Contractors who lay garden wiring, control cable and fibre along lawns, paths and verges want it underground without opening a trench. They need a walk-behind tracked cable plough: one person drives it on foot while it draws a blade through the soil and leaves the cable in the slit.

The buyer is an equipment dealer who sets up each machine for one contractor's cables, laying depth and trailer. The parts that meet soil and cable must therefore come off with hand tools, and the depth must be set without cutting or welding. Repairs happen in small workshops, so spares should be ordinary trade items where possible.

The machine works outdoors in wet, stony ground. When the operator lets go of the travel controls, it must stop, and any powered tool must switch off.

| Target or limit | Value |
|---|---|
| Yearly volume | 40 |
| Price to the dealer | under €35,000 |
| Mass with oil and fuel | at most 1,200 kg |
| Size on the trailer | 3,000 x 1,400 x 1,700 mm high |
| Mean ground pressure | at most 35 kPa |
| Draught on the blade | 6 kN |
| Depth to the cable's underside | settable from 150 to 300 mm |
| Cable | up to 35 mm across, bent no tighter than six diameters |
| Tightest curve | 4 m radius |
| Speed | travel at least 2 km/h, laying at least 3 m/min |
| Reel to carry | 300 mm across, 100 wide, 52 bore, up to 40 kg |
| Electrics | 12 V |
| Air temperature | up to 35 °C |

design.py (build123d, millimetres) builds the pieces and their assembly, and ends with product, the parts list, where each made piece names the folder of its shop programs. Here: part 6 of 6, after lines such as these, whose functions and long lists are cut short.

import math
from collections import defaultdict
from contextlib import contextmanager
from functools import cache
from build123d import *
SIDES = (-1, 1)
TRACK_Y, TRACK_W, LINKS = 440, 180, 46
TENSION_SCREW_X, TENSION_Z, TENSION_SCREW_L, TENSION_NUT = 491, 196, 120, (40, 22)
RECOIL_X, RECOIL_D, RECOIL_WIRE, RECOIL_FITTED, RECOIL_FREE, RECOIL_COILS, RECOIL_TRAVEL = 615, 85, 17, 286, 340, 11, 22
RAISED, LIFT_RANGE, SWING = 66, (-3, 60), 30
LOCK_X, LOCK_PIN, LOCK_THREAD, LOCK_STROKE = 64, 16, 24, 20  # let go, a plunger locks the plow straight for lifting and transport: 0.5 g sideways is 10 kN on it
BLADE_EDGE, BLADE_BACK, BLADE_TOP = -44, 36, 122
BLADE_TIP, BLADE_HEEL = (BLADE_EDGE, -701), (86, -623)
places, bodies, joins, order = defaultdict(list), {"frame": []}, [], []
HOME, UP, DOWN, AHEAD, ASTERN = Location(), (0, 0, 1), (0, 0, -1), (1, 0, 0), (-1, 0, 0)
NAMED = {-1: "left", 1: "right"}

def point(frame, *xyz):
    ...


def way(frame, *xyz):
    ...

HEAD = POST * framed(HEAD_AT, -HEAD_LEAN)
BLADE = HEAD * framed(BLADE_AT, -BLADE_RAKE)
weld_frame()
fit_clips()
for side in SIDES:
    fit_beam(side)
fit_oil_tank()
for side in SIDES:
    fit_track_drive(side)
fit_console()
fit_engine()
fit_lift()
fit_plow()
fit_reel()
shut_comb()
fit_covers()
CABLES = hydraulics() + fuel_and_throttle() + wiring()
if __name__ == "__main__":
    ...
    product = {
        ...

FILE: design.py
        "springs": [{"copy": f"Recoil spring-{k + 1}", "from": ["frame", [RECOIL_X, s * TRACK_Y, TENSION_Z]], "to": [f"{NAMED[s]} fork", [RECOIL_X + RECOIL_FITTED, s * TRACK_Y, TENSION_Z]]} for k, s in enumerate(SIDES)],
        "bends": [["Buffer-1", "Lower link web-1"], ["Buffer-2", "Upper link web-1"]],
        "drives": [
            *[{"joint": f"{NAMED[s]} track", "by": [f"Track motor-{k + 1}", f"Track motor shaft-{k + 1}"], "rated": 880, "peak": 1100, "speed": 250, "brake": True} for k, s in enumerate(SIDES)],  # at 160 and 200 bar
            {"joint": "lift", "by": ["Ram barrel-1", "Ram rod-1"], "rated": 3800, "peak": 3800, "speed": 20, "brake": True},
            {"joint": "shaker", "by": ["Gear motor-1", "Gear motor shaft-1"], "rated": 42, "peak": 52, "speed": 13500},
            {"joint": "engine", "by": ["Engine block-1", "Crankshaft-1"], "rated": 68, "peak": 72, "speed": 21600},
        ],
        "tools": [{"on": "Blade-1", "at": point(BLADE, BLADE_TIP[0], 0, BLADE_TIP[1]), "payload_kg": 20}],
        "digs": [f"{name}-{k + 1}" for name in ("Blade", "Sod knife", "Chute floor", "Chute side", "Chute back", "Left chute wedge", "Right chute wedge", "Chute nose", "Skid", "Skid rib", "Skid bracket") for k in range(len(places[name]))],
        "cables": CABLES,
        "order": order,
        "show": [
            {"move": {"lift": 36, "engine": 720}, "seconds": 1.2},
            {"move": {"lift": LIFT_RANGE[1] - 3, "swing": SWING, "left track": -90, "right track": -90, "shaker": 720, "engine": 1440}, "seconds": 1.5},
            {"move": {"left track": -360, "right track": -360, "shaker": 3600, "engine": 5400, "reel": 400}, "seconds": 2.5, "steady": True},
            {"move": {"swing lock": LOCK_STROKE}, "seconds": 0.3},
            {"move": {"lift": 0}, "seconds": 1.5},
            {"move": {"swing lock": 0}, "seconds": 0.3},
            {"move": {"swing": 0}, "seconds": 1},
        ],
        "carries": [{"on": ["Spindle-1"], "newtons": 400}],
        "spec": {
            "grams": 900000,
            "size": [2765, 1300, 1500],
            "volts": 12,
            "loads": [{"on": "Blade-1", "newtons": 6000, "way": way(HEAD, *AHEAD), "at": point(BLADE, BLADE_EDGE, 0, BLADE_TIP[1] + 175)}],  # the tracks' full pull, at half the laying depth
        },
    }
